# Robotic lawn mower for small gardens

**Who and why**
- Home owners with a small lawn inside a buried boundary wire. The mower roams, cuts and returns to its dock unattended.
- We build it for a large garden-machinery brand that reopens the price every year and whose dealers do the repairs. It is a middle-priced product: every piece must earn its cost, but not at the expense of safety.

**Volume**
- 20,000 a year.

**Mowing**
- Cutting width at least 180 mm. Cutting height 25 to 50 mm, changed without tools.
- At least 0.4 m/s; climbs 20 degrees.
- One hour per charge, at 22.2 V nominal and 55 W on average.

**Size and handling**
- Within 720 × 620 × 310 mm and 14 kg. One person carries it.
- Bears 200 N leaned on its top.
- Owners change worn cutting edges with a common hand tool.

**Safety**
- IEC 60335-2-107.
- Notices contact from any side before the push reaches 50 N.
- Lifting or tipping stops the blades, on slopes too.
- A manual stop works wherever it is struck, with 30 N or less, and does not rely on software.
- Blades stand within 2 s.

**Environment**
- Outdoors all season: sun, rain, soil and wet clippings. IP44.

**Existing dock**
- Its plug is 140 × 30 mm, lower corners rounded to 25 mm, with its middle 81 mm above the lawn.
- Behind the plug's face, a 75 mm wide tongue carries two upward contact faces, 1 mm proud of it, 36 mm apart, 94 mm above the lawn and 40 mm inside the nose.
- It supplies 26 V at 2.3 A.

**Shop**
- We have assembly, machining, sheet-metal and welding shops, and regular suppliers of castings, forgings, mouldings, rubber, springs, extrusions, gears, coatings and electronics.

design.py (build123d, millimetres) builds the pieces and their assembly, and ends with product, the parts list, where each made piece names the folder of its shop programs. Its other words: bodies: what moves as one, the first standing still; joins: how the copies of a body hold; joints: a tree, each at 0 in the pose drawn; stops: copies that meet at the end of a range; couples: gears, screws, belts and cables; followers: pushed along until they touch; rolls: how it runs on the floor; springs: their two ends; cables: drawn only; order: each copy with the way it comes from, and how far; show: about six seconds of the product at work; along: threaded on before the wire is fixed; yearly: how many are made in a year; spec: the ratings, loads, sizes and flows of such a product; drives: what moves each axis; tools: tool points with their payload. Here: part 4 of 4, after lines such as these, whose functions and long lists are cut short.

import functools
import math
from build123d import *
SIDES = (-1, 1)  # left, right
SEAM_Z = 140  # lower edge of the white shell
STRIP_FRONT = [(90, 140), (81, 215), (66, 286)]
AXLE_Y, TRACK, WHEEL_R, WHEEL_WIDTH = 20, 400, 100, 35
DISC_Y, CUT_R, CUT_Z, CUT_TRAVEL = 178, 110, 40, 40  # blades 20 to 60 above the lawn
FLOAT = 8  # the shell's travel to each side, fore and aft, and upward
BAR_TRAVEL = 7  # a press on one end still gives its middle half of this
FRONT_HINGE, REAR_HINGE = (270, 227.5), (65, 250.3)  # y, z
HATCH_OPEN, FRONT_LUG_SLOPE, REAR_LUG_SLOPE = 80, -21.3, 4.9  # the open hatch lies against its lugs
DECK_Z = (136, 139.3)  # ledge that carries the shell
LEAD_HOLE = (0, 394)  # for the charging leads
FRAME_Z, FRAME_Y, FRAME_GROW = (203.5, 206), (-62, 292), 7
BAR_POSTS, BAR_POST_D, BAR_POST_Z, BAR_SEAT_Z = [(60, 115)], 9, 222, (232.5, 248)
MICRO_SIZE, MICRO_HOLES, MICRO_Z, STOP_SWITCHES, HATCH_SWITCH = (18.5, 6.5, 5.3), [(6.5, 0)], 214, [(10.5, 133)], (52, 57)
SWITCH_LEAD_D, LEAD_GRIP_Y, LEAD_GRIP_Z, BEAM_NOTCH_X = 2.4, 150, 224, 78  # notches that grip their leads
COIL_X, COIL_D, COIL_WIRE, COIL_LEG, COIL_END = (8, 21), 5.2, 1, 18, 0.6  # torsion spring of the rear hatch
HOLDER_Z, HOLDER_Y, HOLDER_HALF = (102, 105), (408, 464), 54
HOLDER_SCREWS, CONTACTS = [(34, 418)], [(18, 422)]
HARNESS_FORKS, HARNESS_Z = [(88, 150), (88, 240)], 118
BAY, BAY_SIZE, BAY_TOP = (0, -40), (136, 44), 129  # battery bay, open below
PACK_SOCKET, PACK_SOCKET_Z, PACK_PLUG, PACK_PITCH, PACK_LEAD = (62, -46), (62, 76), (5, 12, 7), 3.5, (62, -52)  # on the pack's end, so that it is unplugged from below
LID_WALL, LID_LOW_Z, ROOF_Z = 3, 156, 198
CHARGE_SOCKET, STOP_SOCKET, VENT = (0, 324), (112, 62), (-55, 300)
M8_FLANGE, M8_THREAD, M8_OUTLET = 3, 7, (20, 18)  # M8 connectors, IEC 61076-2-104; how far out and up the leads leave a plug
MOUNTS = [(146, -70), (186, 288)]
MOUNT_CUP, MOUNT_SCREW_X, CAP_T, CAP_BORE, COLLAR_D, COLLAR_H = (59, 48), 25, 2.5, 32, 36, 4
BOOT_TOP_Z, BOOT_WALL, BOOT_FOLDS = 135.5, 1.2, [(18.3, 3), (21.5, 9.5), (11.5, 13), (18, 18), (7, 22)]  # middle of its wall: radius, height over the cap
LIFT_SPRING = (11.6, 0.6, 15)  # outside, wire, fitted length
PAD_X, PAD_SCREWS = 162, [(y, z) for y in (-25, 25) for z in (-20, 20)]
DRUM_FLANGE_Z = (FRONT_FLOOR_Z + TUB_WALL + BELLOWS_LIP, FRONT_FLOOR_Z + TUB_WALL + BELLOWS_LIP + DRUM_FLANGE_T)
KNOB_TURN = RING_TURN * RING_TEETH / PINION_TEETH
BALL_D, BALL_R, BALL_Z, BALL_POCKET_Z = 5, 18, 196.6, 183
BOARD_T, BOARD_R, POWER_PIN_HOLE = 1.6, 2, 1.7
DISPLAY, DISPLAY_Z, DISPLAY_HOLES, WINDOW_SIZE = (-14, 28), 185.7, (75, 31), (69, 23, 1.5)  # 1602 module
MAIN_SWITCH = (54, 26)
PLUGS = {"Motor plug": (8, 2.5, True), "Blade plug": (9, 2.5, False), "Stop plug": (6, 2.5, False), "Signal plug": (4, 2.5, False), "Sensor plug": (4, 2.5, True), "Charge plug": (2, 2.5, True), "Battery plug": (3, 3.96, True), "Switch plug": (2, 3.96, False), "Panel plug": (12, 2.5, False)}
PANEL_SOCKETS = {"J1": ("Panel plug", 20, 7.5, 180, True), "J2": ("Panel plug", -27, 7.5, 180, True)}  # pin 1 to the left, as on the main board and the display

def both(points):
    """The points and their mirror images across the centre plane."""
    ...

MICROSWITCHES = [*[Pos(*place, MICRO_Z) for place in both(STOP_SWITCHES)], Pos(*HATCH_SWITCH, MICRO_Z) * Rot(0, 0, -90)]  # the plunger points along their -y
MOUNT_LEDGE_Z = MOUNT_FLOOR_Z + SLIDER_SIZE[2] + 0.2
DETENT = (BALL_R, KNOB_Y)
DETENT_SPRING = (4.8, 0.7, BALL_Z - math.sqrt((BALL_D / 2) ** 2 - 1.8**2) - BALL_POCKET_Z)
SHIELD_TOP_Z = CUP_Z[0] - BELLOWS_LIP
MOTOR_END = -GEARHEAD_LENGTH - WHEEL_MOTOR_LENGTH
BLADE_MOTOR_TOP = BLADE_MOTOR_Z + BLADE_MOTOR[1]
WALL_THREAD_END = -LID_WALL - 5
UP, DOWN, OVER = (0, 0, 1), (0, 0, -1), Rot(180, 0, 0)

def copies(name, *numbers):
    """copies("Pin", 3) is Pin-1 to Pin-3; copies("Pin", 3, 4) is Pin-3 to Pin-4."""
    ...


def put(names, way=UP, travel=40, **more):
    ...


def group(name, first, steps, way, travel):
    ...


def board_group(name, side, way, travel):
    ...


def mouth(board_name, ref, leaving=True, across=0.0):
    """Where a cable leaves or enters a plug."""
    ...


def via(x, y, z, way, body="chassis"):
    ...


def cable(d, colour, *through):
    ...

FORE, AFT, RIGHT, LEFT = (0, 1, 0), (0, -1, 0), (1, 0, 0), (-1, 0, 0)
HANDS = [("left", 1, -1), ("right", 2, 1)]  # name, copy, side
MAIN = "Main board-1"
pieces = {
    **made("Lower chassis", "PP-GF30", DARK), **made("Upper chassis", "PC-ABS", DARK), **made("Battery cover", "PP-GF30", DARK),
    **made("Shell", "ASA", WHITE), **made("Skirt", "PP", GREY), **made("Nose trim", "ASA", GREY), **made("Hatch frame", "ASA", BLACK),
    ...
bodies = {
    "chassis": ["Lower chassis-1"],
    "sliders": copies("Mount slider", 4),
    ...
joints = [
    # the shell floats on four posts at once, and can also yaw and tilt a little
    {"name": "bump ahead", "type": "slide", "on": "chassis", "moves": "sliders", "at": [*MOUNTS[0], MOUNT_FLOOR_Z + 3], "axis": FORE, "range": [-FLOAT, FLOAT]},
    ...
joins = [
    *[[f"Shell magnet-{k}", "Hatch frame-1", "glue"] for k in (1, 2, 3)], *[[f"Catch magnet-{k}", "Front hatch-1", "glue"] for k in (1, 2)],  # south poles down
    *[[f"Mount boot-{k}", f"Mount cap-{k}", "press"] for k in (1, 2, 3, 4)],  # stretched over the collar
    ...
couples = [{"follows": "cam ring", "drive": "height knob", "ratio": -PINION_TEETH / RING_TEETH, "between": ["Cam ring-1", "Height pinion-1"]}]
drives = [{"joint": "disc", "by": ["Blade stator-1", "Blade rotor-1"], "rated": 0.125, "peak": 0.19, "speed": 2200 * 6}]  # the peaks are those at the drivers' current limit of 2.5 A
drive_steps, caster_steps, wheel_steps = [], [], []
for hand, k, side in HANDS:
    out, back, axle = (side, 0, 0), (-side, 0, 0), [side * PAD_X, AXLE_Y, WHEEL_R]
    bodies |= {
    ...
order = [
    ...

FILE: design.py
    *group("upper chassis", "Upper chassis-1", [
        put("Display window-1", DOWN, 70), put(["Display board-1", "Display screen-1"], DOWN, 70), put(copies("Display screw", 4), DOWN, 10), put("Keymat-1", DOWN, 75), put("Sound membrane-1", DOWN, 70),
        *board_group("Panel board-1", DOWN, DOWN, 70), put(copies("Panel board screw", 8), DOWN, 10),
        *[step for k in (1, 2) for step in board_group(f"Hall board-{k}", DOWN, DOWN, 70)], put(copies("Hall board screw", 4), DOWN, 10),
        put(["Main switch body-1", "Main switch rocker-1"], UP, 30), put(["Charge socket-1", "Stop socket-1", "Vent-1"], UP, 15), put(copies("Gland nut", 3), DOWN, 30),
        put("Detent spring-1", UP, 20), put("Detent ball-1", UP, 10), put("Knob seal-1", UP, 10), put("Height knob-1", UP, 25), put("Knob circlip-1", DOWN, 10)], UP, 90),
    put(copies("Chassis screw", 15), UP, 20),
    *group("battery", "Battery-1", [put("Battery pad-1", UP, 10), put("Pack plug-1", UP, 60)], DOWN, 80), put("Battery strap-1", DOWN, 10), put(copies("Strap screw", 2), DOWN, 20), put("Cover gasket-1", DOWN, 10), put("Battery cover-1", DOWN, 15), put(copies("Cover screw", 8), DOWN, 20),
    put(copies("Mount post", 4)), put(copies("Mount slider", 4), UP, 60), put(copies("Mount cap", 4), UP, 60), put(copies("Cap screw", 8), UP, 30), put(copies("Mount boot", 4), UP, 50), *wheel_steps,
    *group("skirt", "Skirt-1", [
        *group("charge socket", "Contact holder-1", [put(copies("Charge contact", 2), AFT, 60), put(copies("Ring terminal", 2), DOWN, 30), put(copies("Contact washer", 2), DOWN, 30), put(copies("Contact screw", 2), DOWN, 15)], DOWN, 70),
        put(copies("Holder screw", 2), DOWN, 20)], UP, 180),
    put(copies("Lift spring", 4), UP, 20), put(copies("Post washer", 4), UP, 10), put(copies("Post screw", 4), UP, 12),
    put(["Charge lead plug-1", "Stop lead plug-1"], UP, 15),  # the stop lead is long enough to be plugged in with the top cover held 150 up
    *group("top cover", "Shell-1", [
        put("Nose trim-1", UP, 30), put(copies("Trim washer", 2), DOWN, 10), put(copies("Trim screw", 2), DOWN, 20),
        *group("hatches", "Hatch frame-1", [
            put(copies("Shell magnet", 3), UP, 10), put(copies("Striker screw", 2), UP, 15), put(copies("Stop spring", 2), UP, 30),
            *[put([f"Microswitch body-{k}", f"Microswitch plunger-{k}"], UP, 40) for k in (1, 2, 3)], put(copies("Microswitch screw", 6), UP, 20),
            put("Stop bar-1", UP, 60), put(copies("Stop washer", 2), DOWN, 35), put(copies("Stop screw", 2), DOWN, 45),
            put("Hatch spring-1", UP, 30), put(copies("Hinge pin", 2), LEFT, 65),
            *group("front hatch", "Front hatch-1", [put(copies("Catch magnet", 2), DOWN, 10)], UP, 40), put("Rear hatch-1", UP, 50), put(copies("Hinge clamp", 2), DOWN, 50), put(copies("Clamp screw", 4), DOWN, 50)], DOWN, 140),
        put(copies("Frame screw", 6), DOWN, 40)], UP, 100),
    put(copies("Shell screw", 8), DOWN, 45),
    put("Blade shield-1", DOWN, 30), put(copies("Shield screw", 4), DOWN, 20),
    # the blade screws go in with thread-locker, and seat their shoulders on the inserts
    *group("disc", "Cutting disc-1", [put(copies("Blade insert", 3), DOWN, 10), put(copies("Blade", 3), DOWN, 10), put(copies("Blade screw", 3), DOWN, 15)], DOWN, 25), put(copies("Disc screw", 3), DOWN, 15),
]

# Supply rails
#   VBAT   22.2 V from the pack (plus, thermistor and minus from its plug to J1), through a 10 A fuse and the main switch (J11): 2.5 A in work, 7.5 A at the motors' peak
#   CHARGE 26 V 2.3 A from the dock: nose contacts, charge socket, J5, a 3 A fuse, the charge switch, which limits to 25.2 V by itself, and a diode to the pack
#   VM     VBAT through a high-side switch that needs both stop channels: the three motor drivers
#   +5V    step-down converter, 0.55 A, from VBAT or the dock, so that a flat mower wakes there; the controller can switch it off: the motors' Hall sensors, the brake relays
#   +3V3   regulator, 0.15 A: controller, stop latches, tilt and yaw sensor, Hall boards, wire amplifiers, keys, display, buzzer
#   CELL   a CR2032 keeps the controller's clock
# Loads and inputs
#   left and right wheel motor: a DRV8313 each, held to 2.5 A by a shunt that the controller reads too; three phases and Hall sensors in one cable to J2 and J3
#   blade motor: likewise, with its thermistor, by which the controller slows the mower before the motor overheats; one cable to J4, with a loop for the 40 of height travel
#   brakes: a relay for each motor, which falls at a stop or without power, takes it off its driver and shorts it; the disc stands in 1.5 s
#   stop bar and rear hatch: three microswitches, stop socket, J8; an open contact or a broken lead clears a latch, which cuts VM and drops the relays
#     until the hatch is shut and the controller arms it again
#   bump and lift: the shell's magnets over the two Hall boards (J9, J10) and over the panel board's Hall sensor
#   boundary wire: two coils on the wire sensor board (J6), one on the main board
#   keys, buzzer and display: the panel board (J7), and from it twelve cores to the display
# Every lead to the upper chassis has a loop, so that it lifts 100 to be unplugged; the pack's loop lets it out of its bay
FORK_X, PANEL_PLUG_X, DISPLAY_PLUG_X = HARNESS_FORKS[0][0], PANEL_SOCKETS["J1"][1], PANEL_SOCKETS["J2"][1]
PANEL_LOOP = [(-7, 170, FORE), (44, 170, FORE), (50, 164.5, DOWN), (44, 159, AFT), (-7, 159, AFT)]
PACK_LOOP = [(*PACK_SOCKET, PACK_SOCKET_Z[1] - PACK_PLUG[2], UP), (*PACK_SOCKET, PACK_SOCKET_Z[1] + 10, UP), (*PACK_LEAD, BAY_TOP, UP), (PACK_LEAD[0], -48, 162, UP), (44, -48, 179, LEFT), (25, -48, 162, DOWN), (40, -51, 147, RIGHT)]
SWITCH_LOOP = [(68, 22, 164, (1, -0.6, 0)), (79, -22, 166, AFT), (66, -35, 167, LEFT), (54, -20, 168, FORE)]
PANEL_CORES, DISPLAY_CORES = ([(PLUGS["Panel plug"][1] * (k - 5.5), colour) for k, colour in enumerate([*supply, *["grey"] * 10])] for supply in (("red", "black"), ("black", "red")))
OUTLET_Z = LID_LOW_Z + M8_OUTLET[1]
LEAD_BACKS = [list((switch * Pos(0, MICRO_SIZE[1] / 2, MICRO_SIZE[2] / 2)).position) for switch in MICROSWITCHES]
SWITCH_LEADS = [  # from each microswitch to the frame's wall
    [(*LEAD_BACKS[0], FORE), (5, LEAD_GRIP_Y + 3, 221, RIGHT), (70, LEAD_GRIP_Y + 1, 229, RIGHT)],
    [(*LEAD_BACKS[1], FORE), (25, LEAD_GRIP_Y - 1, 219, RIGHT), (70, LEAD_GRIP_Y, 226, RIGHT)],
    [(*LEAD_BACKS[2], RIGHT), (BEAM_NOTCH_X, 78, 222, FORE), (BEAM_NOTCH_X, BAR_POSTS[0][1], LEAD_GRIP_Z + SWITCH_LEAD_D / 2, FORE), (BEAM_NOTCH_X, LEAD_GRIP_Y - 14, LEAD_GRIP_Z + 1, FORE)],
]
STOP_LOOP = [(134, 190, 204, FORE), (132, 222, 186, DOWN), (124, 195, 170, AFT)]
cables = [
    *[cable(2.2, colour, *[via(x, y + k * PACK_PITCH, z, way) for x, y, z, way in PACK_LOOP], mouth(MAIN, "J1", False, -k * PLUGS["Battery plug"][1])) for colour, k in (("red", 1), ("white", 0), ("black", -1))],
    *[cable(4.6, "black", via(side * (PAD_X + MOTOR_END), AXLE_Y, WHEEL_R - 4, (-side, 0, 0)), via(side * 31, AXLE_Y - 6, 113, UP), via(side * 51, AXLE_Y - 14, 131, (side, 0, 0)), via(side * 100, AXLE_Y - 20, 132, (side, 0, 0)),
            via(side * 120, AXLE_Y - 5, 139, (0, 1, 0.3)), mouth(MAIN, ref, False)) for ref, side in (("J2", -1), ("J3", 1))],
    cable(4.6, "black", via(14, DISC_Y + 8, BLADE_MOTOR_TOP, UP, "cutter"), via(-12, DISC_Y - 17, 187, (-0.57, -0.82, 0)), via(-25, DISC_Y - 36, 187, (-0.5, -0.86, 0)), via(-58, 98, 184, AFT), via(-40, 74, 182, RIGHT), via(-22, 92, 177, (0, 1, -0.4)), mouth(MAIN, "J4", False)),
    *[cable(2.2, colour, via(side * CONTACTS[0][0], CONTACTS[0][1] - 15, HOLDER_Z[0] - 2.5, AFT, "shell"), via(side * 2, LEAD_HOLE[1], DECK_Z[0] - 8, UP, "shell"), via(side * 2, LEAD_HOLE[1], SEAM_Z + 2, UP, "shell"),
            via(42 + side * 1.3, 350, 168, AFT), via(M8_OUTLET[0], CHARGE_SOCKET[1] - side * 1.3, OUTLET_Z, LEFT)) for colour, side in (("red", -1), ("black", 1))],
    *[cable(2.2, colour, via(side * 1.3, CHARGE_SOCKET[1], LID_LOW_Z + WALL_THREAD_END, DOWN), via(45, 306 + side * 1.3, 131 + side * 1.3, (1, -0.5, 0)),
            *[via(FORK_X, y, HARNESS_Z + 1.5 * (side + 1) - 1, AFT) for _, y in HARNESS_FORKS[::-1]], mouth(MAIN, "J5", False, -side * 1.25)) for colour, side in (("red", -1), ("black", 1))],
    cable(3.6, "grey", mouth("Wire sensor board-1", "J1"), via(-58, 262, HARNESS_Z + 4, LEFT), *[via(-FORK_X, y, HARNESS_Z, AFT) for _, y in HARNESS_FORKS[::-1]], mouth(MAIN, "J6", False)),

    *[cable(SWITCH_LEAD_D, "grey", *[via(*place, "shell") for place in lead], via(STRIP_FRONT[0][0] + FRAME_GROW - 3, LEAD_GRIP_Y, LEAD_GRIP_Z + (2.5 - k) * SWITCH_LEAD_D, RIGHT, "shell"),
            *[via(x + (k - 1) * SWITCH_LEAD_D, y, z, way) for x, y, z, way in STOP_LOOP], via(STOP_SOCKET[0] + (k - 1) * SWITCH_LEAD_D, STOP_SOCKET[1] + M8_OUTLET[0], OUTLET_Z, AFT)) for k, lead in enumerate(SWITCH_LEADS)],
    cable(4, "grey", via(*STOP_SOCKET, LID_LOW_Z + WALL_THREAD_END, DOWN), via(106, 80, 128, (-0.3, 1, 0)), via(88, 98, 143, (-0.4, 0.2, 1)), via(66, 92, 177, (-1, -0.3, 0.2)), via(38, 76, 179, (-1, -0.5, -0.2)), mouth(MAIN, "J8", False)),
    *[cable(3.6, "grey", mouth(f"Hall board-{k}", "J1"), via(side * 64, 186, 130, AFT), via(side * 58, 96, 168, AFT), mouth(MAIN, ref, False)) for k, ref, side in ((1, "J9", -1), (2, "J10", 1))],
    *[cable(1.3, colour, mouth("Panel board-1", "J1", True, x), *[via(PANEL_PLUG_X + x, y, z, way) for y, z, way in PANEL_LOOP], mouth(MAIN, "J7", False, x)) for x, colour in PANEL_CORES],
    *[cable(1.3, colour, mouth("Panel board-1", "J2", True, x), via(DISPLAY_PLUG_X + x, 15, 166, FORE), via(DISPLAY_PLUG_X + x, DISPLAY[1] + DISPLAY_HOLES[1] / 2, DISPLAY_Z - BOARD_T, UP)) for x, colour in DISPLAY_CORES],
    *[cable(2.2, "red", via(MAIN_SWITCH[0], MAIN_SWITCH[1] + side * 3.5, ROOF_Z - 22, DOWN), *[via(x, y, z - side * 1.3, way) for x, y, z, way in SWITCH_LOOP], mouth(MAIN, "J11", False, side * 2)) for side in SIDES],
]

product = {
    "name": "Robotic lawn mower",
    "yearly": 20000,
    "pieces": pieces,
    "bodies": bodies,
    "joins": joins,
    "joints": joints,
    "couples": couples,
    "followers": [
        {"joint": "cutting height", "between": ["Motor cup-1", "Cam ring-1"], "toward": -1}, {"joint": "detent", "between": ["Detent ball-1", "Height knob-1"], "toward": 1},
        *[{"joint": f"stop switch {k}", "between": [f"Microswitch plunger-{k}", "Stop bar-1"], "toward": -1} for k in (1, 2)], {"joint": "hatch switch", "between": ["Microswitch plunger-3", "Rear hatch-1"], "toward": -1},
    ],
    "stops": [
        *[{"joint": "bump ahead", "at": side * FLOAT, "between": ["Mount slider-1", "Lower chassis-1"]} for side in SIDES],
        *[{"joint": "bump aside", "at": side * FLOAT, "between": ["Mount post-1", "Mount slider-1"]} for side in SIDES],
        {"joint": "lift", "at": 0, "between": ["Skirt-1", "Mount post-1"]}, {"joint": "lift", "at": FLOAT, "between": ["Skirt-1", "Post washer-1"]},
        {"joint": "stop", "at": 0, "between": ["Stop washer-1", "Hatch frame-1"]}, {"joint": "stop", "at": BAR_TRAVEL, "between": ["Stop bar-1", "Hatch frame-1"]},
        {"joint": "front hatch", "at": 0, "between": ["Catch magnet-1", "Striker screw-1"]}, {"joint": "front hatch", "at": HATCH_OPEN, "between": ["Front hatch-1", "Hatch frame-1"]},
        {"joint": "rear hatch", "at": HATCH_OPEN, "between": ["Rear hatch-1", "Hatch frame-1"]},
        *[{"joint": "height knob", "at": side * KNOB_TURN / 2, "between": ["Height knob-1", "Upper chassis-1"]} for side in SIDES],
    ],
    "springs": [
        *[{"copy": f"Lift spring-{k}", "from": ["shell", [x, y, DECK_Z[1]]], "to": ["posts", [x, y, DECK_Z[1] + LIFT_SPRING[2]]]} for k, (x, y) in enumerate(both(MOUNTS), 1)],
        *[{"copy": f"Stop spring-{k}", "from": ["shell", [x, y, BAR_SEAT_Z[0]]], "to": ["stop bar", [x, y, BAR_SEAT_Z[1]]]} for k, (x, y) in enumerate(both(BAR_POSTS), 1)],
        {"copy": "Detent spring-1", "from": ["chassis", [*DETENT, BALL_POCKET_Z]], "to": ["detent ball", [*DETENT, BALL_POCKET_Z + DETENT_SPRING[2]]]},
        {"copy": "Hatch spring-1", "from": ["shell", [COIL_X[1] - COIL_END, REAR_HINGE[0] + COIL_D / 2, REAR_HINGE[1] - COIL_LEG]], "to": ["rear hatch", [COIL_X[0] + COIL_END, REAR_HINGE[0] - COIL_LEG, REAR_HINGE[1] + COIL_D / 2]]},
        # boots and bellows are rubber sleeves that bend between two bodies
        *[{"copy": f"Mount boot-{k}", "from": ["chassis", [x, y, MOUNT_LEDGE_Z + CAP_T]], "to": ["posts", [x, y, BOOT_TOP_Z]]} for k, (x, y) in enumerate(both(MOUNTS), 1)],
        {"copy": "Bellows-1", "from": ["chassis", [0, DISC_Y, DRUM_FLANGE_Z[0]]], "to": ["cutter", [0, DISC_Y, SHIELD_TOP_Z]]},
    ],
    "rolls": {"along": FORE, "wheels": [[f"{hand} {joint}", f"{tyre}-{k}"] for hand, k, _ in HANDS for joint, tyre in (("wheel", "Tread"), ("caster wheel", "Caster tyre"))]},
    "drives": drives,
    "tools": [{"on": "Cutting disc-1", "at": [0, DISC_Y, CUT_Z], "payload_kg": 0}],
    "cables": cables,
    "order": order,
    "show": [
        {"move": {"front hatch": HATCH_OPEN}, "seconds": 0.6}, {"move": {"height knob": -KNOB_TURN / 2}, "seconds": 0.8}, {"move": {"front hatch": 0}, "seconds": 0.5},
        {"move": {"roll": 500, "disc": 2160}, "seconds": 1.8, "steady": True}, {"move": {"bump ahead": -FLOAT, "disc": 2400}, "seconds": 0.2, "steady": True},
        {"move": {"roll": 300, "bump ahead": 0, "disc": 3240, "left swivel": 180, "right swivel": 180}, "seconds": 0.8, "steady": True},
        {"move": {"stop": BAR_TRAVEL}, "seconds": 0.3}, {"move": {"rear hatch": HATCH_OPEN}, "seconds": 0.6}, {"move": {"stop": 0}, "seconds": 0.4},
    ],
    "spec": {"size": [645, 550, 275], "grams": 11900, "volts": 22.2, "watts": 55, "ip": 44, "run_hours": 1},
}
